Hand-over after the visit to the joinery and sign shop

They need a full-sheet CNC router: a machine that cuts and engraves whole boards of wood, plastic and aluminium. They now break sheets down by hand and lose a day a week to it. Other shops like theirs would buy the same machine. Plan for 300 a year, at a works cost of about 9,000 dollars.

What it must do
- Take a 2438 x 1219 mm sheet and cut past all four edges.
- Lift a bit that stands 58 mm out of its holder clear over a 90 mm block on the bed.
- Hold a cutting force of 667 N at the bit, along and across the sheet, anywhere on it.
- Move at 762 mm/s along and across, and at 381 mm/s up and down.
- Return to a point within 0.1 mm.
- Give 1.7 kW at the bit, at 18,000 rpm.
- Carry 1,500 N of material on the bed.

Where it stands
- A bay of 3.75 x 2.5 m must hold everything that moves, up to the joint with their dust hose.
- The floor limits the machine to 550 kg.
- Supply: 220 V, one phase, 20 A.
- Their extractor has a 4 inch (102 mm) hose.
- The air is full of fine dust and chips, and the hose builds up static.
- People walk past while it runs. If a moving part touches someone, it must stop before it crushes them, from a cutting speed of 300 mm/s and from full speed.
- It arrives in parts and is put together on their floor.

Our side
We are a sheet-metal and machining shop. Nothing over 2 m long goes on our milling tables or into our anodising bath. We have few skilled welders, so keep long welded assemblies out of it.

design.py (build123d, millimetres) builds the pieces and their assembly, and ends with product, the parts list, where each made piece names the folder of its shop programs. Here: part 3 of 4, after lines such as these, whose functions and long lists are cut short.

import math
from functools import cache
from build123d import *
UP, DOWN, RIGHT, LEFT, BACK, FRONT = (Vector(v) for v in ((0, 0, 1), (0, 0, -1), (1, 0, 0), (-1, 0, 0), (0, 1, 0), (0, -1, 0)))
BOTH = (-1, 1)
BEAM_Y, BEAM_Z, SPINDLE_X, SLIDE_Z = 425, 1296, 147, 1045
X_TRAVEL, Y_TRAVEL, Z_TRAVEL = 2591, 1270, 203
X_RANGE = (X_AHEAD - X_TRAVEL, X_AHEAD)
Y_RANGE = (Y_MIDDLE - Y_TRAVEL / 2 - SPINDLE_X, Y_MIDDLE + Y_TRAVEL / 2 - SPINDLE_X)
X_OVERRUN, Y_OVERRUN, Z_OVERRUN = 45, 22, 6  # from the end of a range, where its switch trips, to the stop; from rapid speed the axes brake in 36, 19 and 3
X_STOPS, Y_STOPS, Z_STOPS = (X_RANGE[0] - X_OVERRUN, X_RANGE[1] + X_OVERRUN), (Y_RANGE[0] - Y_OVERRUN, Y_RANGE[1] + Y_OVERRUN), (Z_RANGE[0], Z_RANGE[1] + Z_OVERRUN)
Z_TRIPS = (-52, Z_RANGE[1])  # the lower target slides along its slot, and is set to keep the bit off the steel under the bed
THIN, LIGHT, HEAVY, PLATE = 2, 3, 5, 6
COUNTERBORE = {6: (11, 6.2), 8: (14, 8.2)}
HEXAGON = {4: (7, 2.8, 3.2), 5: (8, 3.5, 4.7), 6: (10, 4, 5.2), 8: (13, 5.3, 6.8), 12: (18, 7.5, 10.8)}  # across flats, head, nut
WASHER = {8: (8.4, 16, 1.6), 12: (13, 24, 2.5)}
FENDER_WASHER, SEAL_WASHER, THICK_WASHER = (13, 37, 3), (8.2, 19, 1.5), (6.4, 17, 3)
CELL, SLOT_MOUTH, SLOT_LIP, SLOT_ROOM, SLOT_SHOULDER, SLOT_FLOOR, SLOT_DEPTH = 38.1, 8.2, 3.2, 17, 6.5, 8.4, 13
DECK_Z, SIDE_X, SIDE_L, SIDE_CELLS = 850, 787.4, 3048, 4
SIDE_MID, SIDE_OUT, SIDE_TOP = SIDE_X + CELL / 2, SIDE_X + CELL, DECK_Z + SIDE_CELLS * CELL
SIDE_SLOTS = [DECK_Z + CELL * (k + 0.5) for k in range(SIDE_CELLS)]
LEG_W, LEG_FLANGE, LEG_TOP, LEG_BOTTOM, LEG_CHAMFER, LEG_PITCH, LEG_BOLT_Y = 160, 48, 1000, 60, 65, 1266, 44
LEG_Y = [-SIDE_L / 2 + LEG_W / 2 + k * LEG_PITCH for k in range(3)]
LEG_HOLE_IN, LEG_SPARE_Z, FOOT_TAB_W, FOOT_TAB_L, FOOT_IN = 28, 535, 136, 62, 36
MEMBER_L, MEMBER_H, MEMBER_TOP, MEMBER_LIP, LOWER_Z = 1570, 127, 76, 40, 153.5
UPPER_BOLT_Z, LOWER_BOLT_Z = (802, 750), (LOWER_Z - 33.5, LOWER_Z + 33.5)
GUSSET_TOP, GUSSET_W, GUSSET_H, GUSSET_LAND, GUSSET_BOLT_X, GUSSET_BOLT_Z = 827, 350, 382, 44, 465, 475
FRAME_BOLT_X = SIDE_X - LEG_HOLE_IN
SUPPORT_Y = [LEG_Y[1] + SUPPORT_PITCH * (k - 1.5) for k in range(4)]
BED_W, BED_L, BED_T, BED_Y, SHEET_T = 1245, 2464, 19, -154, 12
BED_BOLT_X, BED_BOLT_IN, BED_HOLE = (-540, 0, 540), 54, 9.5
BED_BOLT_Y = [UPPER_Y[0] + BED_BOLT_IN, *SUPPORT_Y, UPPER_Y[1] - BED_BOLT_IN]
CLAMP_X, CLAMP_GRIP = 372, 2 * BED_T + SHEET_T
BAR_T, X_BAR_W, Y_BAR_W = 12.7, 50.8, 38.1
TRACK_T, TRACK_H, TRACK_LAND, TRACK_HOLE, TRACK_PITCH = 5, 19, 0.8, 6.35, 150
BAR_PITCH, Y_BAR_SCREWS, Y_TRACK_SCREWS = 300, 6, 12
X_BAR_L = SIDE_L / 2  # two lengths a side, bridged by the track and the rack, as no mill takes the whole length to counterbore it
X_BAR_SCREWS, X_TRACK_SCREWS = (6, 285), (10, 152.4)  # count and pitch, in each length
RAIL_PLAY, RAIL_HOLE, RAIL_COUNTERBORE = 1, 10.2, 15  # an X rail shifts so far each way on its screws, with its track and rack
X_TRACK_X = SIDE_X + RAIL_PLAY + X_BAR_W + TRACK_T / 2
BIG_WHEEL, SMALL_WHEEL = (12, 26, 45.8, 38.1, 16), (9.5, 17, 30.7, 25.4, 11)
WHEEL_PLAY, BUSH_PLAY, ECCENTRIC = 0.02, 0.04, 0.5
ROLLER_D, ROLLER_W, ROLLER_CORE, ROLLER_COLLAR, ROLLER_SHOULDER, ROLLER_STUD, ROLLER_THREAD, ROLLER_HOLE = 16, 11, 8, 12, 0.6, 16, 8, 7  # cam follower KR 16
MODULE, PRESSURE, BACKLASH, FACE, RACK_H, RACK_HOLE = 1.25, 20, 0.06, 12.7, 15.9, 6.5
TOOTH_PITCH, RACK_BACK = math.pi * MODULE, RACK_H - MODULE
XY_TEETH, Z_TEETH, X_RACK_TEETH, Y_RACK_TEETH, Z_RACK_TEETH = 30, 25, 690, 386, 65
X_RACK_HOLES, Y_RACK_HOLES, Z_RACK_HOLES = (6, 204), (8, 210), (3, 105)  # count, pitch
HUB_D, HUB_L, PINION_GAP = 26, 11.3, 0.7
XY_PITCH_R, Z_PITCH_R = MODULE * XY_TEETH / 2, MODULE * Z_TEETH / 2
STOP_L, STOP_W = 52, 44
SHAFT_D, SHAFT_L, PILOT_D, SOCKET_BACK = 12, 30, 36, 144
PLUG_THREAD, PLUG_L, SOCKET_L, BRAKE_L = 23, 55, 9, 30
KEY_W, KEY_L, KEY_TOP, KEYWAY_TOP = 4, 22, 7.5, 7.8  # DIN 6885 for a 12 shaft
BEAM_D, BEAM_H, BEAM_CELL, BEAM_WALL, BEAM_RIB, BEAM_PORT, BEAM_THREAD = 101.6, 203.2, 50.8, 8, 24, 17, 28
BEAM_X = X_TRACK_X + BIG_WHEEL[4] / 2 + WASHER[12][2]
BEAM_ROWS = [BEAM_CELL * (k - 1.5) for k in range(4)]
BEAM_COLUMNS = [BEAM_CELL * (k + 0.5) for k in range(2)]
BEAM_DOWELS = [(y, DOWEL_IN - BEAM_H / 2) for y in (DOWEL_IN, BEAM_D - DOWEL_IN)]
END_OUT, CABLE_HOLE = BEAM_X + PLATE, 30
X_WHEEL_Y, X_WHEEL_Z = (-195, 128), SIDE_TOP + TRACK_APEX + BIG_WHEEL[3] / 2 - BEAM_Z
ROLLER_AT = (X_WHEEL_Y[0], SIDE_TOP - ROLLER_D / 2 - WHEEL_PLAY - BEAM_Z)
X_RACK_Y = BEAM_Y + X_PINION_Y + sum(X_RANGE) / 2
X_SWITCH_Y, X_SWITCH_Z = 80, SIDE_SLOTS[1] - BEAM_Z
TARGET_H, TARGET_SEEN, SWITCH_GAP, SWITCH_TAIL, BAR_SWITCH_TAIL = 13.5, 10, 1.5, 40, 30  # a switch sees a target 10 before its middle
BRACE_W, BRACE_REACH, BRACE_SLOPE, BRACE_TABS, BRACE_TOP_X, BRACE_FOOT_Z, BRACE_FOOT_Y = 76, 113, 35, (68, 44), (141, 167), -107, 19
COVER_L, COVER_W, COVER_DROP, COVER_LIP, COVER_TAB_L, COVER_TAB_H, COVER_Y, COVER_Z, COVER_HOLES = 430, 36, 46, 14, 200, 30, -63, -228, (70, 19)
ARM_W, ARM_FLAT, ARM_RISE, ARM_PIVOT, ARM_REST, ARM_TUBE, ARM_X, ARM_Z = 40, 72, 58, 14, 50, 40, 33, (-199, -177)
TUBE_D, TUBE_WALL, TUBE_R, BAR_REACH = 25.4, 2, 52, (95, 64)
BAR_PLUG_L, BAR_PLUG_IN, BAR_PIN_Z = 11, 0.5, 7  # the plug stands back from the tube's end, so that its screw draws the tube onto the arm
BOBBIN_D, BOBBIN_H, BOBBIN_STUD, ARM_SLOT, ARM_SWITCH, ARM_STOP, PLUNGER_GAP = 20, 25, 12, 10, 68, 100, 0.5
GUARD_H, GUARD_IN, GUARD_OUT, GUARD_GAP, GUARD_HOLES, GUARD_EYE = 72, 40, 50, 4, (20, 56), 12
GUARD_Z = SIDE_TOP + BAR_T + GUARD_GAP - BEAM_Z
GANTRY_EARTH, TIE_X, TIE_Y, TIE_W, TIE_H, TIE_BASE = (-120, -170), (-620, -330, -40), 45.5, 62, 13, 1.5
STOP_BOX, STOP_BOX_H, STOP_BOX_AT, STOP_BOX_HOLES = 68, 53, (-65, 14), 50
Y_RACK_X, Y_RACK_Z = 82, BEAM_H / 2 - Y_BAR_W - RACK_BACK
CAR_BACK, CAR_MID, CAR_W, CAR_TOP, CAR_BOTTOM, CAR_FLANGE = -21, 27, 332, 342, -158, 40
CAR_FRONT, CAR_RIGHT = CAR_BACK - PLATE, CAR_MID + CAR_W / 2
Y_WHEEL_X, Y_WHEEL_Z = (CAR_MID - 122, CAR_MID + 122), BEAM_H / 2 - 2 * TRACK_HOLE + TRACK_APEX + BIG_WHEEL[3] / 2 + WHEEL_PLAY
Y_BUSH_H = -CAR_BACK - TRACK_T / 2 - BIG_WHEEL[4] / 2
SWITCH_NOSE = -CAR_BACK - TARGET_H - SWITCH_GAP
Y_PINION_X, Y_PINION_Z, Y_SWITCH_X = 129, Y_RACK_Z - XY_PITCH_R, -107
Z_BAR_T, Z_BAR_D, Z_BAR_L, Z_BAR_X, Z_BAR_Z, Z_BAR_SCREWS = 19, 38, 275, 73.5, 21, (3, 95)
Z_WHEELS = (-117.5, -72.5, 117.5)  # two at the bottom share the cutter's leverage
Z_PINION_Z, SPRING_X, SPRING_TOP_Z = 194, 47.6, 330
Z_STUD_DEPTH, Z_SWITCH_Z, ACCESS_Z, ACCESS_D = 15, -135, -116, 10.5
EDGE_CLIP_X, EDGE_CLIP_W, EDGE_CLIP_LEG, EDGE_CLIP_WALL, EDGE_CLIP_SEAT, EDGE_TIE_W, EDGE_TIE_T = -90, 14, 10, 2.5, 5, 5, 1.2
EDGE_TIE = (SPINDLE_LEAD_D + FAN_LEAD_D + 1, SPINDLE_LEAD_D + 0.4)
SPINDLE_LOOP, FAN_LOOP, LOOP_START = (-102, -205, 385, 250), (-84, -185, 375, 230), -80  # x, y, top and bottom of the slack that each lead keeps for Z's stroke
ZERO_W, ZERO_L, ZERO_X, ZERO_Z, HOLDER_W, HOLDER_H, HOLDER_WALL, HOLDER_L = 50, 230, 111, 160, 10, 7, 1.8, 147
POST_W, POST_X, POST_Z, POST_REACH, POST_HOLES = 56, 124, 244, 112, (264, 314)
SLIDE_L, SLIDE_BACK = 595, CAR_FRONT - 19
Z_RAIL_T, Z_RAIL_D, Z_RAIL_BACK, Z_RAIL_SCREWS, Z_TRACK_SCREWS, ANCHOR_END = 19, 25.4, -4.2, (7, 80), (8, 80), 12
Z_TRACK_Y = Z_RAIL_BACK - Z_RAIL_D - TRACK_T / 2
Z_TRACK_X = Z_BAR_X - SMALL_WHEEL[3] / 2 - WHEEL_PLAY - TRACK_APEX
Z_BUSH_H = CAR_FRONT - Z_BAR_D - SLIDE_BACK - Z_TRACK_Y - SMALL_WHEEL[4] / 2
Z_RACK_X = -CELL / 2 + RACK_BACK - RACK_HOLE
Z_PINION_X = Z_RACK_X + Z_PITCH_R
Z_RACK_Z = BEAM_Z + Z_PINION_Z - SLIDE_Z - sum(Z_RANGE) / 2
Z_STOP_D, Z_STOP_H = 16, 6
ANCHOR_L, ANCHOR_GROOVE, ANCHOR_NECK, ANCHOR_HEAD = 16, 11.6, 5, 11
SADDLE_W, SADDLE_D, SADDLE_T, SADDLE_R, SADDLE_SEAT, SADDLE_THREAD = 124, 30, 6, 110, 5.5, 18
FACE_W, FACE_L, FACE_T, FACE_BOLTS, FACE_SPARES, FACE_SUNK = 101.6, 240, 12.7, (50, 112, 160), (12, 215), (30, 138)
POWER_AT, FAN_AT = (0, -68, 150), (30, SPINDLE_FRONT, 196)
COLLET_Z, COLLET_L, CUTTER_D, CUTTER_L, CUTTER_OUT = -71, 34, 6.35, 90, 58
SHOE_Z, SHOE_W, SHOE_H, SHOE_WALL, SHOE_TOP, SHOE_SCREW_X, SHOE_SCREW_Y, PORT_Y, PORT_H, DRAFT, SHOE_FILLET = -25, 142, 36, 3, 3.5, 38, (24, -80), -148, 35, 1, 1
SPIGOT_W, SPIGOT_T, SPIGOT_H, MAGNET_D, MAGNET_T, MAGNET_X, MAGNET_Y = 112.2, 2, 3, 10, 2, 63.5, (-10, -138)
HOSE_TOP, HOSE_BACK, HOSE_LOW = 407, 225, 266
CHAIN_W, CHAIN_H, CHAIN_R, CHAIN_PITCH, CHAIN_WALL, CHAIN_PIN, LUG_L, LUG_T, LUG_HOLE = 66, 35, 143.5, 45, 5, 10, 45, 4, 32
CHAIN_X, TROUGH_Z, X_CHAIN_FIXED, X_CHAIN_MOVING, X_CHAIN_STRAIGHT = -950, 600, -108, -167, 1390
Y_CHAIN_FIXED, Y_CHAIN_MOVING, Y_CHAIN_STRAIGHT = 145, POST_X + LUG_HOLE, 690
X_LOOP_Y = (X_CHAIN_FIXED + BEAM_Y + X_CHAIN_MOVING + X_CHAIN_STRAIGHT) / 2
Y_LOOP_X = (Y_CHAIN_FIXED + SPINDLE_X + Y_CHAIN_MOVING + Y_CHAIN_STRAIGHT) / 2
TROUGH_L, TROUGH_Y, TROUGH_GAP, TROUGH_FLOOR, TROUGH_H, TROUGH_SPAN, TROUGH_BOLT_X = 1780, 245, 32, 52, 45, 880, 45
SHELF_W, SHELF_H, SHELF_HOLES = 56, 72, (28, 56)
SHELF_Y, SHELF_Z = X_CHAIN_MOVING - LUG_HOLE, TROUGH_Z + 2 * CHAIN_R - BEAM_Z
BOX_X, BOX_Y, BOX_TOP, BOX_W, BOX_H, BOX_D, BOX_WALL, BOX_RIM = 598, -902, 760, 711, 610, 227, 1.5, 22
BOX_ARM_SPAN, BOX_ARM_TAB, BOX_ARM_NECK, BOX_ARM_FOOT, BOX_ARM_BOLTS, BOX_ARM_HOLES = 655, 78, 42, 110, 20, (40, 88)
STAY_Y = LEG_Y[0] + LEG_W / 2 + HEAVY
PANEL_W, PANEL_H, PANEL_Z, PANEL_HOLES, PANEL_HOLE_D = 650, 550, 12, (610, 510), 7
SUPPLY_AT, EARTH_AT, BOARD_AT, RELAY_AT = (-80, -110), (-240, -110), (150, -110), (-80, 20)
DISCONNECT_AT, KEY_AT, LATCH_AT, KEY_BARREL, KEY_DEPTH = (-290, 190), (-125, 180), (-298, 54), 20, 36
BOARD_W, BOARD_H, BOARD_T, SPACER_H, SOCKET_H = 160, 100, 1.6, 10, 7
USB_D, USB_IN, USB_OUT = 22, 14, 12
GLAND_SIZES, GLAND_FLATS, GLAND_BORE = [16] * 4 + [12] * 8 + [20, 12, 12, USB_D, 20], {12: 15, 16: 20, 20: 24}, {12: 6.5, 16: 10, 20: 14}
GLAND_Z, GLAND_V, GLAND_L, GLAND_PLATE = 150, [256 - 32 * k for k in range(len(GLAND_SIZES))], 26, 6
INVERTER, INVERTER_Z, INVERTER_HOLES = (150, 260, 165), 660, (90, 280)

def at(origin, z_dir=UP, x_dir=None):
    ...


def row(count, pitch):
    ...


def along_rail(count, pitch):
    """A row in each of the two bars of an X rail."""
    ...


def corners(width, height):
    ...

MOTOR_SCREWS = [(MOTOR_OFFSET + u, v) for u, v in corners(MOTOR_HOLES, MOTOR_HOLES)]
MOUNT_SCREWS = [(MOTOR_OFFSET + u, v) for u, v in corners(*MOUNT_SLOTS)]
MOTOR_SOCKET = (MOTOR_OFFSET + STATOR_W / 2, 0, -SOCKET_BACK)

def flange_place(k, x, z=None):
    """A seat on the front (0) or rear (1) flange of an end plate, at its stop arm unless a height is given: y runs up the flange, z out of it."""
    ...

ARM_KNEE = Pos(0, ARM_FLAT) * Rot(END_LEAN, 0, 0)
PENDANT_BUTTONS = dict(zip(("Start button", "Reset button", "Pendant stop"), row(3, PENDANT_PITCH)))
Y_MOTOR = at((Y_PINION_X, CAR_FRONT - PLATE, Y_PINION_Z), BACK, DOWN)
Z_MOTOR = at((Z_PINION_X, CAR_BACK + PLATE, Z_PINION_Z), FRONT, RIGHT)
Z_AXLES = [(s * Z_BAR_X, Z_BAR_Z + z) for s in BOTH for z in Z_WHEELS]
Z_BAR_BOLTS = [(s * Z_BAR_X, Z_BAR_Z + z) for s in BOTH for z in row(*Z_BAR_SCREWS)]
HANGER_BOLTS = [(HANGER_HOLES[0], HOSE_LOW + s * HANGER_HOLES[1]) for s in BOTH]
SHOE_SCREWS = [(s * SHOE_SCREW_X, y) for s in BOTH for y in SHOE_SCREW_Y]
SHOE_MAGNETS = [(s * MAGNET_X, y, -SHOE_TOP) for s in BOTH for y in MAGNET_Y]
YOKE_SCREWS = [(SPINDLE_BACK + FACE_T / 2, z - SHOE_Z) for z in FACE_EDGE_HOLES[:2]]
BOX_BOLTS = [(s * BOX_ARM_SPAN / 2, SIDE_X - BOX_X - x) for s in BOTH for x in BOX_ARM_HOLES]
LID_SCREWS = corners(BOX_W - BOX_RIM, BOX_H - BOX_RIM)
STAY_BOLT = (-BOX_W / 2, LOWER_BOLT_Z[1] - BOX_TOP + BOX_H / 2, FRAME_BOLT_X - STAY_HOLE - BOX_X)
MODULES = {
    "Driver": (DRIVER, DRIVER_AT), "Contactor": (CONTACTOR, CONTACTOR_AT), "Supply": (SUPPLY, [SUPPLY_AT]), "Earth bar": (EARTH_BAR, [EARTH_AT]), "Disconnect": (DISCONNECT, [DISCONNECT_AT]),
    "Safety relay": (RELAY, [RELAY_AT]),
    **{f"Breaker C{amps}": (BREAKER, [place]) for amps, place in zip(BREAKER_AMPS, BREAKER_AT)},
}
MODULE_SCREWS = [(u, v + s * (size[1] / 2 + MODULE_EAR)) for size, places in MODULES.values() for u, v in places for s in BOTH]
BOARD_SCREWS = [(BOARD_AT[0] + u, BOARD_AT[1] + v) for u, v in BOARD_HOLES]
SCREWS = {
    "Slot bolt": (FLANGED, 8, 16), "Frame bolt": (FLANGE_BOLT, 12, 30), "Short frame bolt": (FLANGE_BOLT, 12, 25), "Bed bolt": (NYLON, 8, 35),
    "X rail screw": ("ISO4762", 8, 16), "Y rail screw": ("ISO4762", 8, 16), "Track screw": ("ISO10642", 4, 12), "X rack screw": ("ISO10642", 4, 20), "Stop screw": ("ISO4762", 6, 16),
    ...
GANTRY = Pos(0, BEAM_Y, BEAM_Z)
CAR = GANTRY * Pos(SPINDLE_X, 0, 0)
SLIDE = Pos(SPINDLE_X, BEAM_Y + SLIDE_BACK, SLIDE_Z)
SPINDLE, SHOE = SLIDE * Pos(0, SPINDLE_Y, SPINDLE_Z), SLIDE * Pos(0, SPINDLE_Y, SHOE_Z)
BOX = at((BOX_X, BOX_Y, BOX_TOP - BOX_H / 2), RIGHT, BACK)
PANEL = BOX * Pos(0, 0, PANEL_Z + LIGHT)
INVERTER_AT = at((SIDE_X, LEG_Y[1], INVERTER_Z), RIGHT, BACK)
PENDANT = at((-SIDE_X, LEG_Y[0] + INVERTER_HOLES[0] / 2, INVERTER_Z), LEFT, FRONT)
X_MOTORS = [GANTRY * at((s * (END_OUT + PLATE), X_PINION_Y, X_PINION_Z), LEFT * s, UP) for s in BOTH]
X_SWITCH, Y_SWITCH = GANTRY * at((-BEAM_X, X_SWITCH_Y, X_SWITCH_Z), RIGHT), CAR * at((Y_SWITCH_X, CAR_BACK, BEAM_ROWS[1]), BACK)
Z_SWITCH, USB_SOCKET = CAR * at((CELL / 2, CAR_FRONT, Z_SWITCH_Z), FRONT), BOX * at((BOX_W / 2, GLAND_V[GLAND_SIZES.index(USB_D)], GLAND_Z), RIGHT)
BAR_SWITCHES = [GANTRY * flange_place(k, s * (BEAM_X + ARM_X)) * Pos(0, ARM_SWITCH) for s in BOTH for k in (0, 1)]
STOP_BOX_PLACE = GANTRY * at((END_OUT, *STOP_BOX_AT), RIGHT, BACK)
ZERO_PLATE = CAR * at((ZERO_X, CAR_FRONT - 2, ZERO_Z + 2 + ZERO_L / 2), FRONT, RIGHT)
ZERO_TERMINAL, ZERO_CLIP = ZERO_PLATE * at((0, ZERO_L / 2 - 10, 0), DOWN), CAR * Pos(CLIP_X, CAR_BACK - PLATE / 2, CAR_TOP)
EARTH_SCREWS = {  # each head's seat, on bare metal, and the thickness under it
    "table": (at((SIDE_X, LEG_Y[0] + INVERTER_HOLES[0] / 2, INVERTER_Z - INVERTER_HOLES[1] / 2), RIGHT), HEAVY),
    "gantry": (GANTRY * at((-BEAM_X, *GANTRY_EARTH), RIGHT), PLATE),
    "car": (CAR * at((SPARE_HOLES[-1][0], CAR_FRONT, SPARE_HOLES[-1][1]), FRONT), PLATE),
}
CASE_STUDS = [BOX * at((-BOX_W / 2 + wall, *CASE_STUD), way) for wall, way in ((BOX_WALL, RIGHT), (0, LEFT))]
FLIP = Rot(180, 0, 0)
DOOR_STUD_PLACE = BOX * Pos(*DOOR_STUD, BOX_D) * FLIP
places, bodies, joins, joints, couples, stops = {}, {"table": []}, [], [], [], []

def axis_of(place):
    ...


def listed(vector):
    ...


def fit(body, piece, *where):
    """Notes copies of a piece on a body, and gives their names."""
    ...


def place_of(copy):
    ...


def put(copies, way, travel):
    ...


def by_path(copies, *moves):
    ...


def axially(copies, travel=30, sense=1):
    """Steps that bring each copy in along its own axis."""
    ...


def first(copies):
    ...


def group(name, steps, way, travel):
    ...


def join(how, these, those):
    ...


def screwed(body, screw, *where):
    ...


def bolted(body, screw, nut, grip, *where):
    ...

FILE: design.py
def slotted(body, screw, grip, t_nuts, *mouths):
    """Screws into T-nuts; the nuts are added to those that slide into the extrusion beforehand."""
    t_nuts += fit(body, f"T-nut M{SCREWS[screw][1]}", *mouths)
    return screwed(body, screw, *[p * Pos(0, 0, grip) for p in mouths])


def earthed(body):
    """An earth screw, with room for two ring lugs under its nut. The lugs are left out."""
    seat, grip = EARTH_SCREWS[body]
    return bolted(body, "Long screw", "Flange nut M6", grip, seat)

def targets(body, bolt, height, t_nuts, *mouths):
    """Bolt heads for a proximity switch, each locked at its height by a nut."""
    t_nuts += fit(body, "T-nut M8", *mouths)
    nuts, bolts = fit(body, "Thin nut", *mouths), fit(body, bolt, *[p * Pos(0, 0, height - HEXAGON[8][1]) for p in mouths])
    return axially(nuts, 10) + axially(bolts, 29)


def beyond(ends, by):
    return [ends[0] - by, ends[1] + by]


def stop_blocks(body, t_nuts, *where):
    blocks = fit(body, "Stop block", *where)
    along = BACK if body == "table" else RIGHT
    mouths = [at((p * Pos(x, 0)).position, axis_of(p), along) for p in where for x in row(2, CELL)]
    return blocks, axially(blocks) + slotted(body, "Stop screw", BAR_T - COUNTERBORE[6][1], t_nuts, *mouths)


def tracked(body, piece, where, holes):
    """V-tracks and their screws."""
    return axially(fit(body, piece, *where), 10) + screwed(body, "Track screw", *[p * Pos(x, TRACK_HOLE, TRACK_T / 2) for p in where for x in holes])


def switched(body, place):
    return axially(fit(body, "Proximity switch", place), 45) + axially(fit(body, "Switch nut", place * Pos(0, 0, -PLATE) * FLIP), 40)


def rolling(name, body, centre, follows, between, **how):
    """A wheel or pinion on a hinge of its own, which the axis turns."""
    joints.append({"name": name, "type": "hinge", "on": body, "moves": name, "at": listed(centre.position), "axis": listed(axis_of(centre))})
    couples.append({"follows": name, "drive": follows, "between": between, **how})


ROLL = {"X": FRONT, "Y": LEFT, "Z": UP}  # the way a rack runs past its pinion


def wheel(axis, body, size, centre, track_copy):
    kind = "V-wheel" if size == BIG_WHEEL else "Small V-wheel"
    name = f"{axis} wheel {sum(j['name'].startswith(axis + ' wheel') for j in joints) + 1}"
    copies = fit(body, kind + " hub", centre) + fit(name, kind, centre)
    rolling(name, body, centre, axis, [copies[1], track_copy], friction=True)
    return copies


def hold_down(name, seat, track_copy):
    """A roller that is pushed up to the track in its oversize hole, and then clamped. A thick washer keeps the nut, which takes threadlocker, off the stud's plain shank."""
    centre = seat * Pos(0, 0, ROLLER_SHOULDER + ROLLER_W / 2)
    copies = fit("gantry", "Hold-down stud", seat) + fit(name, "Hold-down roller", centre)
    rolling(name, "gantry", centre, "X", [copies[1], track_copy], friction=True)
    outside = seat * Pos(0, 0, -PLATE) * FLIP
    return axially(copies, 20) + axially(fit("gantry", "Thick washer", outside), 15) + axially(fit("gantry", "Flange nut M6", outside * Pos(0, 0, THICK_WASHER[2])), 15)


def drive(name, axis, body, flange, rack, rack_teeth, room):
    """A motor with its plate and pinion, built aside and then slid into mesh; its plug goes in last."""
    teeth, line = (Z_TEETH if axis == "Z" else XY_TEETH), Plane(place_of(rack))
    radius = MODULE * teeth / 2
    along = (flange.position - line.origin).dot(line.x_dir) + rack_teeth * TOOTH_PITCH / 2
    turn = (round(along / TOOTH_PITCH) * TOOTH_PITCH - along) / radius
    shaft = at(flange.position, axis_of(flange), line.z_dir * math.cos(turn) + line.x_dir * math.sin(turn))
    hub = shaft * Pos(0, 0, room - PINION_GAP - FACE - HUB_L)
    kind = "Z motor" if axis == "Z" else "Motor"
    parts, gear = fit(body, kind, flange) + fit(name, kind + " shaft", shaft), fit(name, "Z pinion" if axis == "Z" else "Pinion", hub)
    plug = fit(body, "Motor plug", flange * at(MOTOR_SOCKET, RIGHT))
    length = SCREWS["Set screw"][2]
    steps = first(parts) + axially(fit(body, "Motor plate", flange), 40) + screwed(body, "Motor screw", *[flange * Pos(u, v, PLATE) for u, v in MOTOR_SCREWS]) + axially(gear)
    steps += screwed(name, "Set screw", *[hub * at(way * (r + length) + UP * HUB_L / 2, way) for way, r in ((RIGHT, KEY_TOP), (BACK, SHAFT_D / 2 - 0.01))])
    rolling(name, body, shaft, axis, [gear[0], rack], ratio=round(math.degrees(axis_of(flange).cross(line.z_dir).dot(ROLL[axis]) / radius), 5))
    way_in = by_path([f"@{name} drive"], axis_of(flange) * -38, Plane(flange).y_dir * -5, axis_of(flange) * -60)
    return [{"group": name + " drive", "steps": steps}] + way_in + screwed(body, "Mount screw", *[flange * Pos(u, v) * FLIP for u, v in MOUNT_SCREWS]) + axially(plug, 15)


def table_steps():
    body, t_nuts = "table", []
    stands = [at((s * SIDE_X, y, 0), UP, RIGHT * s) for y in LEG_Y for s in BOTH]
    legs, feet = fit(body, "Leg", *stands), [p * Pos(-FOOT_IN, 0) for p in stands]
    weld_nuts = fit(body, "Weld nut", *[p * Pos(0, 0, LEG_BOTTOM + HEAVY) for p in feet])
    join("weld", weld_nuts, legs)  # projection welds
    steps = first(legs) + axially(weld_nuts, 15) + axially(fit(body, "Foot nut", *[p * Pos(0, 0, LEG_BOTTOM) * FLIP for p in feet]), 15) + put(fit(body, "Foot", *feet), DOWN, 75)
    for k, (y, n) in enumerate(zip(LEG_Y, (1, 1, -1))):
        face = y + n * LEG_W / 2
        bolts = lambda heights: [at((s * FRAME_BOLT_X, face - n * HEAVY, z), FRONT * n) for s in BOTH for z in heights]
        steps += put(fit(body, "Lower member", at((0, face, LOWER_Z), UP, RIGHT * n)), BACK * n, 50)
        lower = bolts(LOWER_BOLT_Z)
        if k == 0:
            steps += put(fit(body, "Box stay", Pos(FRAME_BOLT_X, STAY_Y, LOWER_BOLT_Z[1])), BACK, 50) + bolted(body, "Frame bolt", "Frame nut", 3 * HEAVY, lower.pop())
        for seat in lower:  # in through the leg's open side
            steps += by_path(fit(body, "Short frame bolt", seat), axis_of(seat) * 34, LEFT * math.copysign(100, seat.position.X), UP * 200)
        steps += axially(fit(body, "Frame nut", *[p * Pos(0, 0, -2 * HEAVY) * FLIP for p in lower]), 24)
        if k != 1:
            tips = [at((s * GUSSET_BOLT_X, face, UPPER_BOLT_Z[0]), FRONT * n) for s in BOTH]
            steps += put(fit(body, "Gusset", *[at((s * MEMBER_L / 2, face + n * HEAVY / 2, GUSSET_TOP), UP, RIGHT * s) for s in BOTH]), BACK * n, 30)
            steps += bolted(body, "Short frame bolt", "Frame nut", 2 * HEAVY, *bolts([GUSSET_BOLT_Z]))
            steps += put(fit(body, "Upper member", at((0, face + n * HEAVY, DECK_Z), UP, RIGHT * n)), BACK * n, 50) + bolted(body, "Frame bolt", "Frame nut", 3 * HEAVY, *bolts(UPPER_BOLT_Z))
            steps += axially(fit(body, "Fender washer", *tips), 10) + bolted(body, "Frame bolt", "Frame nut", 2 * HEAVY + FENDER_WASHER[2], *[p * Pos(0, 0, FENDER_WASHER[2]) for p in tips])
    sides = fit(body, "Side", *[at((s * SIDE_MID, 0, (DECK_Z + SIDE_TOP) / 2), BACK, RIGHT) for s in BOTH])
    steps += put(sides, UP, 200)
    later = slotted(body, "Slot bolt", HEAVY, t_nuts, *[at((s * SIDE_X, y + e * LEG_BOLT_Y, z), LEFT * s, BACK) for s in BOTH for y in LEG_Y for e in BOTH for z in SIDE_SLOTS])
    later += put(fit(body, "Bed support", *[Pos(0, y, DECK_Z) for y in SUPPORT_Y]), DOWN, 70)
    later += slotted(body, "Slot bolt", HEAVY, t_nuts, *[at((s * SIDE_MID, y, DECK_Z), DOWN, BACK) for s in BOTH for y in SUPPORT_Y])

    # Rails and racks. The left rail is set straight, and the right one is tightened behind the gantry as that is rolled along it.
    rack_x = SIDE_OUT + RAIL_PLAY + FACE / 2
    for y in row(2, X_BAR_L):
        later += put(fit(body, "X rail bar", *[at((s * SIDE_MID, y, SIDE_TOP), UP, FRONT * s) for s in BOTH]), UP, 30)
    later += slotted(body, "X rail screw", BAR_T - COUNTERBORE[8][1], t_nuts, *[at((s * SIDE_MID, y, SIDE_TOP), UP, BACK) for s in BOTH for y in along_rail(*X_BAR_SCREWS)])
    later += put(fit(body, "X rack", *[at((s * rack_x, X_RACK_Y, SIDE_TOP - RACK_BACK), UP, BACK) for s in BOTH]), DOWN, 30)
    later += screwed(body, "X rack screw", *[Pos(s * rack_x, y, SIDE_TOP + BAR_T) for s in BOTH for y in along_rail(*X_RACK_HOLES)])
    later += tracked(body, "X track", [at((s * X_TRACK_X, 0, SIDE_TOP), RIGHT * s, BACK * s) for s in BOTH], along_rail(*X_TRACK_SCREWS))
    reach = X_TRAVEL / 2 + X_OVERRUN + XY_PITCH_R + MODULE + STOP_W / 2
    blocks, blocking = stop_blocks(body, t_nuts, *[at((s * SIDE_OUT, X_RACK_Y + e * reach, SIDE_TOP - CELL), RIGHT * s, UP) for s in BOTH for e in BOTH])
    stops.extend({"joint": "X", "at": end, "between": ["Pinion-2", block]} for end, block in zip(X_STOPS, blocks))
    later += blocking + targets(body, "X target", BEAM_X - SWITCH_NOSE - SWITCH_GAP - SIDE_OUT, t_nuts, *[at((-SIDE_OUT, BEAM_Y + X_SWITCH_Y + end, SIDE_SLOTS[1]), LEFT, BACK) for end in beyond(X_RANGE, TARGET_SEEN)])

    # The trough on the left, and the control box's arms on the right
    arms = [TROUGH_Y + y for y in row(2, TROUGH_SPAN)]
    later += put(fit(body, "Trough arm", *[Pos(-SIDE_MID, y, DECK_Z) for y in arms]), DOWN, 30)
    later += slotted(body, "Slot bolt", HEAVY, t_nuts, *[at((-SIDE_MID, y + v, DECK_Z), DOWN, BACK) for y in arms for v in row(2, CELL)])
    later += put(fit(body, "Trough rail", *[at((CHAIN_X, TROUGH_Y, TROUGH_Z), UP, RIGHT * s) for s in BOTH]), UP, 50)
    later += bolted(body, "Long screw", "Flange nut M6", THIN + HEAVY, *[Pos(CHAIN_X + s * TROUGH_BOLT_X, y, TROUGH_Z) for s in BOTH for y in arms])
    arms = [BOX_Y + y for y in row(2, BOX_ARM_SPAN)]
    later += put(fit(body, "Box arm", *[Pos(SIDE_X, y, SIDE_SLOTS[0]) for y in arms]), LEFT, 30)
    later += slotted(body, "Slot bolt", PLATE, t_nuts, *[at((SIDE_X, y + s * BOX_ARM_BOLTS, SIDE_SLOTS[0]), LEFT, BACK) for y in arms for s in BOTH])
    caps = fit(body, "End cap", *[at((s * SIDE_MID, e * SIDE_L / 2, z), BACK * e, RIGHT) for s in BOTH for e in BOTH for z in (DECK_Z + CELL, SIDE_TOP - CELL)])
    join("press", caps, [side for side in sides for _ in range(4)])
    return steps + put(t_nuts, BACK, SIDE_L) + later + axially(caps[::2], 15) + axially(caps[1::2], 15)


def bed_steps():
    body = "table"
    under, spoil = fit(body, "Support board", Pos(0, BED_Y, DECK_Z)), fit(body, "Spoilboard", Pos(0, BED_Y, DECK_Z + BED_T))
    join("glue", spoil, under)
    bolts = [Pos(x, y, DECK_Z + BED_T) for x in BED_BOLT_X for y in BED_BOLT_Y]
    return put(under, UP, 200) + bolted(body, "Bed bolt", "Flange nut M8", BED_T + HEAVY, *bolts) + put(spoil, UP, 200)


def loading_steps():
    body, edge = "table", Pos(CLAMP_X, BED_Y - BED_L / 2, DECK_Z)
    sheet = fit(body, "Work sheet", Pos(0, BED_Y, DECK_Z + 2 * BED_T))
    clamp = fit(body, "Clamp bar", edge * Pos(0, 0, CLAMP_GRIP)) + fit(body, "Clamp jaw", edge)
    join("rests", sheet, ["Spoilboard-1"])
    join("clamp", clamp, sheet + ["Support board-1"])  # the ratcheted jaw squeezes the boards between the two pads
    return put(sheet, FRONT, BED_L) + put(clamp, FRONT, 40)


def control_steps():
    body = "table"
    steps = put(fit(body, "Case", BOX), RIGHT, 250)
    for grip, seat in [*[(PLATE, BOX * at((u, BOX_H / 2 - BOX_WALL, z), FRONT)) for u, z in BOX_BOLTS], (HEAVY, BOX * at(STAY_BOLT, RIGHT) * Pos(0, 0, BOX_WALL))]:
        for piece, z in (("Seal washer", 0), ("Slot bolt", SEAL_WASHER[2])):  # from inside, with a sealing washer under each head
            steps += by_path(fit(body, piece, seat * Pos(0, 0, z)), axis_of(seat) * 40, BACK * round(BOX_Y - seat.position.Y), RIGHT * BOX_D)
        steps += axially(fit(body, "Flange nut M8", seat * Pos(0, 0, -grip - BOX_WALL) * FLIP), 12)
    steps += axially(fit(body, "Flange nut M6", *CASE_STUDS), 15) + earthed(body)
    steps += axially([fit(body, f"Gland M{d}", BOX * at((BOX_W / 2, v, GLAND_Z), RIGHT))[0] for d, v in zip(GLAND_SIZES, GLAND_V) if d != USB_D] + fit(body, "USB socket", USB_SOCKET), 15)
    steps += put(fit(body, "Panel", BOX * Pos(0, 0, PANEL_Z)), RIGHT, 250) + screwed(body, "Mount screw", *[PANEL * Pos(p) for p in corners(*PANEL_HOLES)])
    for piece, (_, spots_on_panel) in MODULES.items():
        steps += put(fit(body, piece, *[PANEL * Pos(p) for p in spots_on_panel]), RIGHT, 250)
    steps += screwed(body, "Small screw", *[PANEL * Pos(u, v, LIGHT) for u, v in MODULE_SCREWS]) + axially(fit(body, "Spacer", *[PANEL * Pos(p) for p in BOARD_SCREWS]), 10)
    steps += put(fit(body, "Control board", PANEL * Pos(*BOARD_AT, SPACER_H)), RIGHT, 250) + screwed(body, "Board screw", *[PANEL * Pos(u, v, SPACER_H + BOARD_T) for u, v in BOARD_SCREWS])
    switch = BOX * Pos(*DISCONNECT_AT, BOX_D)
    door = first(fit(body, "Door", BOX * Pos(0, 0, BOX_D))) + put(fit(body, "Disconnect coupling", switch), LEFT, 20) + axially(fit(body, "Flange nut M6", DOOR_STUD_PLACE), 15)
    door += put(fit(body, "Disconnect plate", switch * Pos(0, 0, THIN)) + fit(body, "Disconnect knob", switch * Pos(0, 0, THIN + 10)), RIGHT, 20)
    door += put(fit(body, "Door latch", BOX * Pos(*LATCH_AT, BOX_D + THIN)), RIGHT, 20)
    key = BOX * Pos(*KEY_AT, BOX_D + THIN)
    door += put(fit(body, "Key switch", key) + fit(body, "Key contacts", key), RIGHT, 40) + axially(fit(body, "Switch nut", BOX * Pos(*KEY_AT, BOX_D) * FLIP), 40)
    steps += group("door", door, RIGHT, 80) + screwed(body, "Mount screw", *[BOX * Pos(u, v, BOX_D + THIN) for u, v in LID_SCREWS])
    buttons = [fit(body, piece, PENDANT * Pos(0, v, STOP_BOX_H))[0] for piece, v in PENDANT_BUTTONS.items()]
    steps += put(fit(body, "Pendant", PENDANT) + buttons, LEFT, 30) + bolted(body, "Long screw", "Flange nut M6", LIGHT + HEAVY, *[PENDANT * Pos(0, v, LIGHT) for v in row(2, INVERTER_HOLES[1])])
    return steps + put(fit(body, "Inverter", INVERTER_AT), RIGHT, 30) + bolted(body, "Long screw", "Flange nut M6", LIGHT + HEAVY, *[INVERTER_AT * Pos(u, v, LIGHT) for u, v in corners(*INVERTER_HOLES)])


def slide_steps():
    body, t_nuts = "slide", []
    steps = first(fit(body, "Slide", SLIDE))
    later = axially(fit(body, "Z rail bar", *[SLIDE * at((s * CELL, -CELL / 2, SLIDE_L / 2), RIGHT * s, DOWN * s) for s in BOTH]))
    later += slotted(body, "Z rail screw", Z_RAIL_T - COUNTERBORE[8][1], t_nuts, *[SLIDE * at((s * CELL, -CELL / 2, SLIDE_L / 2 + z), RIGHT * s, UP) for s in BOTH for z in row(*Z_RAIL_SCREWS)])
    later += tracked(body, "Z track", [SLIDE * at((s * Z_TRACK_X, Z_TRACK_Y, SLIDE_L / 2), FRONT, DOWN * s) for s in BOTH], row(*Z_TRACK_SCREWS))
    later += put(fit(body, "Z rack", SLIDE * at((Z_RACK_X, FACE / 2, Z_RACK_Z), LEFT, UP)), BACK, 20)
    later += slotted(body, "Z rack screw", FACE, t_nuts, *[SLIDE * at((-CELL / 2, 0, Z_RACK_Z + z), BACK, UP) for z in row(*Z_RACK_HOLES)])
    reach = math.sqrt((Z_PITCH_R + MODULE + Z_STOP_D / 2) ** 2 - (CELL / 2 - Z_PINION_X) ** 2)
    slot = lambda z, height: SLIDE * at((CELL / 2, 0, BEAM_Z + z - SLIDE_Z - height), BACK, UP)  # what comes level with z on the car, with the slide at that height
    ends = [slot(Z_PINION_Z, height) for height in beyond(Z_STOPS, reach)]
    sleeves = fit(body, "Stop sleeve", *ends)
    stops.extend({"joint": "Z", "at": end, "between": ["Z pinion-1", sleeve]} for end, sleeve in zip(Z_STOPS, sleeves))
    later += targets(body, "Z target", CAR_FRONT - SLIDE_BACK - SWITCH_NOSE - SWITCH_GAP, t_nuts, *[slot(Z_SWITCH_Z, height) for height in beyond(Z_TRIPS, TARGET_SEEN)])
    later += axially(sleeves, 10) + slotted(body, "Stop screw", Z_STOP_H, t_nuts, *ends)
    later += axially(fit(body, "Spring anchor", *[SLIDE * at((s * SPRING_X, Z_RAIL_BACK, ANCHOR_END), BACK) for s in BOTH]), 10)
    spindle = fit(body, "Spindle body", SPINDLE) + fit(body, "Spindle fan", SPINDLE) + fit("spindle", "Spindle shaft", SPINDLE)
    head = first(spindle) + put(fit(body, "Spindle plate", SLIDE * at((0, -CELL, 0), BACK, UP)), BACK, 20)
    head += screwed(body, "Spindle screw", *[SLIDE * at((s * CELL / 2, -CELL, z), BACK) for s in BOTH for z in FACE_SUNK])
    later += group("head", head, FRONT, 30) + screwed(body, "Plate bolt", *[SLIDE * at((s * CELL / 2, -SLOT_DEPTH, z), BACK) for s in BOTH for z in FACE_BOLTS])
    return steps + put(t_nuts, UP, SLIDE_L) + later


def car_steps():
    body = "car"
    plate = fit(body, "Car plate", CAR)
    steps = first(plate)
    steps += axially(fit(body, "Z wheel bar", *[CAR * at((s * Z_BAR_X, CAR_FRONT, Z_BAR_Z), FRONT, UP) for s in BOTH]), 45)
    steps += screwed(body, "Wheel bar screw", *[CAR * at((x, CAR_BACK, z), BACK) for x, z in Z_BAR_BOLTS])
    stud = SCREWS["Z axle"][2] - Z_STUD_DEPTH + 1.5  # a key holds it from the front while its nut is slackened
    steps += screwed(body, "Z axle", *[CAR * at((x, CAR_FRONT - Z_BAR_D - stud, z), FRONT) for x, z in Z_AXLES])
    for x, z in Z_AXLES:
        axle, width, right = CAR * at((x, CAR_FRONT - Z_BAR_D, z), FRONT, UP), SMALL_WHEEL[4], x > 0
        eccentric = right or z == Z_BAR_Z + Z_WHEELS[1]
        seat = axle * Pos(-ECCENTRIC * eccentric, 0)
        steps += axially(fit(body, "Z eccentric" if eccentric else "Z bush", seat), 35)
        steps += axially(wheel("Z", body, SMALL_WHEEL, seat * Pos(0, 0, Z_BUSH_H + width / 2), f"Z track-{1 + right}"))
        steps += axially(fit(body, "Z axle nut", axle * Pos(0, 0, Z_BUSH_H + width)), 20)
    for x, s in [(x, s) for s in (1, -1) for x in Y_WHEEL_X]:
        seat = CAR * at((x, CAR_BACK, s * Y_WHEEL_Z), BACK, RIGHT)
        axle, width = seat * Pos(ECCENTRIC * (s < 0), 0), BIG_WHEEL[4]
        steps += axially(fit(body, "Y bush" if s > 0 else "Y eccentric", seat), 10) + axially(wheel("Y", body, BIG_WHEEL, seat * Pos(0, 0, Y_BUSH_H + width / 2), f"Y track-{1 + (s > 0)}"), 20)
        steps += axially(fit(body, "Washer M8", axle * Pos(0, 0, -PLATE) * FLIP), 10)
        steps += bolted(body, "Y axle", "Y axle nut", width + Y_BUSH_H + PLATE + WASHER[8][2], axle * Pos(0, 0, Y_BUSH_H + width))
    steps += switched(body, Y_SWITCH) + switched(body, Z_SWITCH)
    steps += axially(fit(body, "Spring anchor", *[CAR * at((s * SPRING_X, CAR_FRONT, SPRING_TOP_Z), FRONT) for s in BOTH]), 10)
    steps += put(fit(body, "Spring", *[SLIDE * Pos(s * SPRING_X, Z_RAIL_BACK + ANCHOR_GROOVE, ANCHOR_END + ANCHOR_NECK / 2) for s in BOTH]), DOWN, 500)
    steps += group("slide", slide_steps(), DOWN, 560)
    saddle, trim = SLIDE * Pos(0, -CELL / 2, SLIDE_L), fit(body, "Edge trim", CAR * Pos(0, CAR_BACK - PLATE / 2, CAR_TOP))
    join("glue", trim, plate)
    steps += axially(fit("slide", "Hose saddle", saddle) + trim, 10) + screwed("slide", "Saddle screw", *[saddle * Pos(x, 0, SADDLE_SEAT) for x in row(2, CELL)])
    steps += put(fit(body, "Chain post", CAR * Pos(POST_X, CAR_BACK, POST_Z)), BACK, 20) + screwed(body, "Short screw", *[CAR * at((POST_X, CAR_BACK + LIGHT, z), BACK) for z in POST_HOLES])
    holders = fit(body, "Plate holder", *[CAR * at((ZERO_X + s * (ZERO_W / 2 + 2.2), CAR_FRONT, ZERO_Z + HOLDER_W + HOLDER_L / 2), FRONT, UP * s) for s in BOTH])
    rest, zero = fit(body, "Plate rest", CAR * at((ZERO_X, CAR_FRONT, ZERO_Z), FRONT, RIGHT)), fit(body, "Zero plate", ZERO_PLATE)
    join("glue", holders + rest, plate)  # foam tape
    join("rests", zero, rest)
    clips = fit(body, "Zero clip", ZERO_CLIP) + fit(body, "Cable clip", CAR * Pos(EDGE_CLIP_X, CAR_BACK - PLATE / 2, CAR_TOP))
    join("clamp", clips, plate)
    steps += axially(rest) + axially(holders) + group("zero plate", first(zero) + bolted(body, "Zero screw", "Zero nut", LIGHT, ZERO_TERMINAL), UP, 170)
    return steps + put(clips, UP, 15) + earthed(body)

def gantry_steps():
    body, t_nuts = "gantry", []
    steps, later = first(fit(body, "Beam", GANTRY)), []
    for s in BOTH:
        rail = first(fit(body, "Y rail bar", GANTRY * at((0, 0, s * BEAM_H / 2), UP * s, RIGHT * s)))
        rail += tracked(body, "Y track", [GANTRY * at((0, -TRACK_T / 2, s * (BEAM_H / 2 - 2 * TRACK_HOLE)), BACK, LEFT * s)], row(Y_TRACK_SCREWS, TRACK_PITCH))
        later += group("upper rail" if s > 0 else "lower rail", rail, FRONT, 20)
    later += slotted(body, "Y rail screw", BAR_T - COUNTERBORE[8][1], t_nuts, *[GANTRY * at((x, 0, s * BEAM_ROWS[3]), FRONT, RIGHT) for s in BOTH for x in row(Y_BAR_SCREWS, BAR_PITCH)])
    later += put(fit(body, "Y rack", GANTRY * Pos(Y_RACK_X, -FACE / 2, Y_RACK_Z)), FRONT, 20)
    later += screwed(body, "Y rack screw", *[GANTRY * at((Y_RACK_X + x, -FACE, Y_RACK_Z + RACK_BACK - RACK_HOLE), FRONT) for x in row(*Y_RACK_HOLES)])
    blocks, blocking = stop_blocks(body, t_nuts, *[GANTRY * at((SPINDLE_X + Y_PINION_X + end, 0, BEAM_ROWS[2]), FRONT, RIGHT) for end in beyond(Y_STOPS, XY_PITCH_R + MODULE + STOP_L / 2)])
    stops.extend({"joint": "Y", "at": end, "between": ["Pinion-1", block]} for end, block in zip(Y_STOPS, blocks))
    later += blocking + targets(body, "Y target", TARGET_H, t_nuts, *[GANTRY * at((SPINDLE_X + Y_SWITCH_X + end, 0, BEAM_ROWS[1]), FRONT, RIGHT) for end in beyond(Y_RANGE, TARGET_SEEN)])
    later += group("car", car_steps(), LEFT, 1250)
    for s, piece in zip(BOTH, ("Left end plate", "Right end plate")):
        inner = lambda y, z, x=0: GANTRY * at((s * (BEAM_X - x), y, z), LEFT * s)
        plate = fit(body, piece, GANTRY * Pos(s * BEAM_X, 0, 0))
        end = first(plate)
        for y in X_WHEEL_Y:
            gap, width = WASHER[12][2], BIG_WHEEL[4]
            end += axially(fit(body, "Washer M12", inner(y, X_WHEEL_Z)), 10) + axially(wheel("X", body, BIG_WHEEL, inner(y, X_WHEEL_Z, gap + width / 2), f"X track-{1 + (s > 0)}"), 20)
            end += bolted(body, "X axle", "X axle nut", width + gap + PLATE, inner(y, X_WHEEL_Z, gap + width))
        end += hold_down(piece.replace("end plate", "hold-down").lower(), inner(*ROLLER_AT), f"X track-{1 + (s > 0)}")
        end += put(fit(body, "Wheel cover", GANTRY * at((s * BEAM_X, COVER_Y, COVER_Z), UP, RIGHT * s)), LEFT * s, 40)
        end += screwed(body, "Short screw", *[inner(COVER_Y + e * COVER_HOLES[0], COVER_Z + COVER_HOLES[1], THIN) for e in BOTH])
        end += put(fit(body, "Brace", GANTRY * at((s * BEAM_X, BEAM_COLUMNS[1], -BEAM_H / 2), UP, RIGHT * s)), LEFT * s, 30)
        end += bolted(body, "Brace bolt", "Flange nut M8", HEAVY + PLATE, *[inner(BEAM_COLUMNS[1] + e * BRACE_FOOT_Y, -BEAM_H / 2 + BRACE_FOOT_Z, HEAVY) for e in BOTH])
        grommet, switches = fit(body, "Grommet", inner(BEAM_D / 2, 0, -PLATE) * FLIP), BAR_SWITCHES[2:] if s > 0 else BAR_SWITCHES[:2]
        join("snap", grommet, plate)
        end += axially(grommet, 10) + axially(fit(body, "Bar switch", *switches), 40) + axially(fit(body, "Switch nut", *[p * Pos(0, 0, -PLATE) * FLIP for p in switches]), 35)
        for k in (0, 1):
            arm, guard = (GANTRY * flange_place(k, s * (BEAM_X + ARM_X), z) for z in (None, GUARD_Z))
            end += axially(fit(body, "Bobbin", arm * Pos(0, ARM_PIVOT)), 15) + axially(fit(body, "Flange nut M6", arm * Pos(0, ARM_PIVOT, -PLATE) * FLIP), 10)
            end += screwed(body, "Bar stop", arm * Pos(0, ARM_STOP))
            end += put(fit(body, "Wheel guard", guard * Pos(0, 0, LIGHT / 2) * Rot(0, 180 * ((s > 0) == k), 0)), axis_of(guard), 10)
            end += screwed(body, "Short screw", *[guard * Pos(0, v, LIGHT) for v in GUARD_HOLES])
        if s < 0:
            end += earthed(body) + switched(body, X_SWITCH)
            end += put(fit(body, "Chain shelf", GANTRY * Pos(-END_OUT, SHELF_Y, SHELF_Z)), LEFT, 30) + screwed(body, "Short screw", *[inner(SHELF_Y, SHELF_Z + z, -PLATE - LIGHT) * FLIP for z in SHELF_HOLES])
        else:
            end += axially(fit(body, "Stop box", STOP_BOX_PLACE) + fit(body, "Stop button", STOP_BOX_PLACE * Pos(0, 0, STOP_BOX_H)))
            end += screwed(body, "Stop box screw", *[inner(STOP_BOX_AT[0], STOP_BOX_AT[1] + v) for v in row(2, STOP_BOX_HOLES)])
        dowels = fit(body, "Dowel", *[inner(y, z, -PLATE) for y, z in BEAM_DOWELS])
        join("press", dowels, ["Beam-1"])
        later += axially(dowels, 15, -1) + group(piece.lower(), end, RIGHT * s, 200) + screwed(body, "Beam screw", *[inner(y, z, -PLATE) * FLIP for y in BEAM_COLUMNS for z in BEAM_ROWS])
        later += slotted(body, "Slot bolt", HEAVY, t_nuts, *[GANTRY * at((s * (BEAM_X - x), BEAM_COLUMNS[1], -BEAM_H / 2), DOWN, RIGHT) for x in BRACE_TOP_X])
    for k, piece in enumerate(("Front bar", "Rear bar")):  # each swings on its two bobbins when it is struck, but is listed with the gantry
        seats = [GANTRY * flange_place(k, s * (BEAM_X + ARM_X)) * Pos(0, 0, BOBBIN_H) for s in BOTH]
        tube, ends = GANTRY * flange_place(k, 0) * Pos(0, 0, BOBBIN_H) * ARM_KNEE * Pos(0, ARM_TUBE, HEAVY), [s * (BEAM_X + ARM_X) for s in BOTH]
        bar, arms, plugs = fit(body, piece, tube), fit(body, "Stop arm", *seats), fit(body, "Bar plug", *[tube * Pos(x, 0, BAR_PLUG_IN) for x in ends])
        join("press", plugs, bar)
        whole = first(bar) + axially(plugs, 15, -1) + screwed(body, "Set screw", *[tube * at((x, e * (TUBE_D / 2 - 0.4), BAR_PIN_Z), BACK * e) for x in ends for e in BOTH])
        whole += axially(arms, 20, -1) + screwed(body, "Motor screw", *[p * ARM_KNEE * Pos(0, ARM_TUBE) * FLIP for p in seats])
        later += group(piece.lower(), whole, axis_of(seats[0]), 30) + axially(fit(body, "Flange nut M6", *[p * Pos(0, ARM_PIVOT, HEAVY) for p in seats]), 10)
        later += bolted(body, "Bar screw", "Flange nut M6", HEAVY + BOBBIN_H + PLATE, *[p * Pos(0, ARM_REST, HEAVY) for p in seats])  # tapped in the flange, and locked by its nut
    ties = fit(body, "Cable tie", *[GANTRY * Pos(x, TIE_Y, BEAM_H / 2) for x in TIE_X])
    join("glue", ties, ["Beam-1"])
    later += axially(ties, 10)
    chain_end = slotted(body, "Long screw", LUG_T, t_nuts, *[GANTRY * at((Y_CHAIN_FIXED - LUG_HOLE, y, BEAM_H / 2), UP, RIGHT) for y in BEAM_COLUMNS])
    later += drive("Y pinion", "Y", "car", CAR * Y_MOTOR, "Y rack-1", Y_RACK_TEETH, PLATE - CAR_FRONT)
    later += drive("Z pinion", "Z", "car", CAR * Z_MOTOR, "Z rack-1", Z_RACK_TEETH, CAR_BACK + PLATE - SLIDE_BACK)
    y_chain = fit(body, "Y chain", GANTRY * Pos(Y_LOOP_X, BEAM_D / 2, BEAM_H / 2 + CHAIN_H / 2 + CHAIN_R))
    y_chain += fit(body, "Chain bracket", GANTRY * Pos(Y_CHAIN_FIXED, BEAM_D / 2, BEAM_H / 2)) + fit("car", "Chain bracket", CAR * Pos(Y_CHAIN_MOVING, BEAM_D / 2, BEAM_H / 2 + 2 * CHAIN_R))
    later += put(y_chain, BACK, 100) + chain_end + bolted("car", "Long screw", "Flange nut M6", LUG_T + LIGHT, *[CAR * Pos(POST_X, y, BEAM_H / 2 + 2 * CHAIN_R + LUG_T) for y in BEAM_COLUMNS])
    return steps + put(t_nuts, RIGHT, 2 * BEAM_X) + later


def head_steps():
    plugs = fit("slide", "Power plug", SPINDLE * Pos(POWER_AT)) + fit("slide", "Fan plug", SPINDLE * at(FAN_AT, FRONT, RIGHT))
    join("press", plugs, ["Spindle body-1", "Spindle fan-1"])  # pushed on, then held by a latch and by a centre screw
    nose = SPINDLE * Pos(0, 0, COLLET_Z)
    collet, cutter = fit("spindle", "Collet", nose), fit("spindle", "Cutter", nose * Pos(0, 0, -CUTTER_OUT))
    join("clamp", cutter, collet)  # the nut draws the slit collet into its taper
    steps = axially(plugs[1:], 15) + axially(plugs[:1], 15) + put(collet, DOWN, 40) + put(fit("spindle", "Collet nut", nose), DOWN, 25) + put(cutter, DOWN, 35)
    foot, ring, skirt = fit("slide", "Dust foot", SHOE), fit("slide", "Skirt ring", SHOE), fit("slide", "Skirt", SHOE * Pos(0, 0, -SHOE_H))
    inserts = fit("slide", "Insert", *[SHOE * Pos(p) for p in SHOE_SCREWS])
    upper, lower = (fit("slide", "Magnet", *[SHOE * Pos(p) * Pos(0, 0, z) for p in SHOE_MAGNETS]) for z in (0, -MAGNET_T))
    join("press", inserts, foot)  # knurled, and pressed in hot
    join("glue", upper, foot)
    join("glue", lower + skirt, ring)
    join("magnet", lower, upper)
    shoe = first(foot) + axially(inserts, 10) + put(upper, DOWN, 10) + axially(fit("slide", "Left foot bracket", SHOE) + fit("slide", "Right foot bracket", SHOE), 10)
    shoe += screwed("slide", "Foot screw", *[SHOE * Pos(x, y, LIGHT) for x, y in SHOE_SCREWS])
    edges = lambda k, out: [SHOE * at((s * (FACE_W / 2 + out), *YOKE_SCREWS[k]), RIGHT * s) for s in BOTH]
    steps += group("dust foot", shoe, DOWN, 160) + screwed("slide", "Yoke pin", *edges(1, 2 * LIGHT + 1)) + screwed("slide", "Yoke screw", *edges(0, LIGHT))
    return steps + group("skirt ring", first(ring) + put(lower, UP, 10) + put(skirt, DOWN, 15), DOWN, 115)


def finishing_steps():
    steps = []
    for s, flange, rack in zip(("left", "right"), X_MOTORS, ("X rack-1", "X rack-2")):
        steps += drive(f"{s} X pinion", "X", "gantry", flange, rack, X_RACK_TEETH, END_OUT + PLATE - SIDE_OUT - RAIL_PLAY)
    x_chain = fit("table", "X chain", at((CHAIN_X, X_LOOP_Y, TROUGH_Z + CHAIN_H / 2 + CHAIN_R), UP, BACK))
    x_chain += fit("table", "Chain bracket", at((CHAIN_X, X_CHAIN_FIXED, TROUGH_Z), UP, BACK)) + fit("gantry", "Chain bracket", GANTRY * at((CHAIN_X, X_CHAIN_MOVING, SHELF_Z), UP, BACK))
    steps += put(x_chain, UP, 5)
    steps += bolted("table", "Mount screw", "Flange nut M6", LUG_T + THIN, *[Pos(CHAIN_X + x, X_CHAIN_FIXED - LUG_HOLE, TROUGH_Z + LUG_T) for x in row(2, BEAM_CELL)])
    steps += bolted("gantry", "Long screw", "Flange nut M6", LUG_T + LIGHT, *[GANTRY * Pos(CHAIN_X + x, SHELF_Y, SHELF_Z + LUG_T) for x in row(2, BEAM_CELL)])
    hanger = fit("car", "Hose hanger", CAR * at((CAR_RIGHT, HOSE_BACK, HOSE_LOW), RIGHT, BACK))
    steps += axially(hanger, 10) + screwed("car", "Mount screw", *[CAR * at((CAR_RIGHT + HEAVY, y, z), RIGHT) for y, z in HANGER_BOLTS])
    clamp, cuff, hose = fit("slide", "Hose clamp", SHOE * Pos(0, PORT_Y, 10)), fit("slide", "Hose cuff", SHOE * Pos(0, PORT_Y, SHOE_FILLET)), fit("car", "Hose", CAR)
    join("press", cuff, ["Dust foot-1"])
    join("clamp", clamp, cuff)
    join("glue", hose, cuff)  # the cuff is the hose's own end, drawn apart because it rides with the slide
    return steps + put(cuff, UP, 40) + put(clamp, UP, 40) + [{"put": hose, "in_place": "threaded"}]


# ---------------------------------------------------------------- cables


def on(body, frame, *points):
    return [(body, (frame * Pos(p)).position, None) for p in points]


def lead(d, finish, *runs):
    """A cable through the corners given, each of them rounded."""
    points = [corner for run in runs for corner in run]
    ways = [(b[1] - a[1]).normalized() for a, b in zip(points, points[1:])]
    through = [[points[0][0], listed(points[0][1]), listed(ways[0])]]
    for (_, before, _), (body, here, radius), (_, after, _), u, v in zip(points, points[1:], points[2:], ways, ways[1:]):
        back = min((radius or 20 + 3 * d) * math.tan(math.radians(u.get_angle(v)) / 2), 0.495 * (here - before).length, 0.495 * (after - here).length)
        through += [[body, listed(here - u * back), listed(u)], [body, listed(here + v * back), listed(v)]] if back > 1 else [[body, listed(here), listed(v)]]
    return {"d": d, "finish": finish, "through": through + [[points[-1][0], listed(points[-1][1]), listed(ways[-1])]]}


WORLD = Location()


def out_of_box(terminal, gland):
    """From a terminal on the panel through a gland."""
    u, v, z = terminal
    z += PANEL_Z + LIGHT
    return on("table", BOX, (u, v, z), (u, v, GLAND_Z + 45), (BOX_W / 2 - 75, GLAND_V[gland], GLAND_Z), (BOX_W / 2 + GLAND_L, GLAND_V[gland], GLAND_Z))


def loop(body, centre, runs, across, lane):
    """Round a chain's bend, in a lane that lies so far across it and so far out from its middle."""
    r = CHAIN_R + lane[1]
    return [(body, centre + across * lane[0] + runs * r + UP * (s * r), r) for s in BOTH]


def under_bed(height, lane):
    """Up into a bed support, and across the table in it."""
    y, z = SUPPORT_Y[1] + lane[0], 805 - lane[1]
    return on("table", WORLD, (BOX_X + GLAND_Z, y, height), (BOX_X + GLAND_Z, y, z), (-720, y, z))


def to_gantry(height, lane):
    """Under the bed, down to the trough and through the X chain."""
    a, b = lane
    y, x, low = SUPPORT_Y[1] + a, CHAIN_X + a, TROUGH_Z + CHAIN_H / 2 - b
    under = under_bed(height, lane) + on("table", WORLD, (x, y, 720), (x, y + 130, low))
    top = CHAIN_H / 2 + SHELF_Z + b
    return under + loop("table", Vector(CHAIN_X, X_LOOP_Y, TROUGH_Z + CHAIN_H / 2 + CHAIN_R), BACK, RIGHT, lane) + on("gantry", GANTRY, (x, X_CHAIN_MOVING, top), (x, SHELF_Y - 75 - b, top))


def to_car(lane):
    """Up the left end plate, along the beam's top and through the Y chain."""
    a, b = lane
    y, low, top = BEAM_D / 2 + a, BEAM_H / 2 + CHAIN_H / 2 - b, BEAM_H / 2 + CHAIN_H / 2 + 2 * CHAIN_R + b
    flat = (y, BEAM_H / 2 + 8) if b > 0 else (y - 21, BEAM_H / 2 + 4.5)
    up = on("gantry", GANTRY, (CHAIN_X + a, SHELF_Y - 75 - b, -250), (-END_OUT - 65, flat[0] - 60, -20), (-END_OUT - 65, *flat), (TIE_X[-1] + 40, *flat), (Y_CHAIN_FIXED - 70, y, low))
    over_post = on("car", CAR, (Y_CHAIN_MOVING, y, top)) + [("car", (CAR * Pos(78 - b, y, top)).position, 40 if b > 0 else 18)]
    return up + loop("gantry", (GANTRY * Pos(Y_LOOP_X, BEAM_D / 2, BEAM_H / 2 + CHAIN_H / 2 + CHAIN_R)).position, RIGHT, BACK, lane) + over_post


def to_slide(behind, across, slack):
    """Under the hose, through the clip on the car plate at so far from its middle, and down in a loop."""
    x, z = EDGE_CLIP_X + across, CAR_TOP + EDGE_CLIP_SEAT + EDGE_TIE[1] / 2
    return on("car", CAR, behind, (x, behind[1], z), (x, LOOP_START, z), *[(*slack[:2], height) for height in slack[2:]])


def into_plug(body, flange):
    return on(body, flange * at(MOTOR_SOCKET, RIGHT), (0, 0, PLUG_L + 55), (0, 0, PLUG_L))
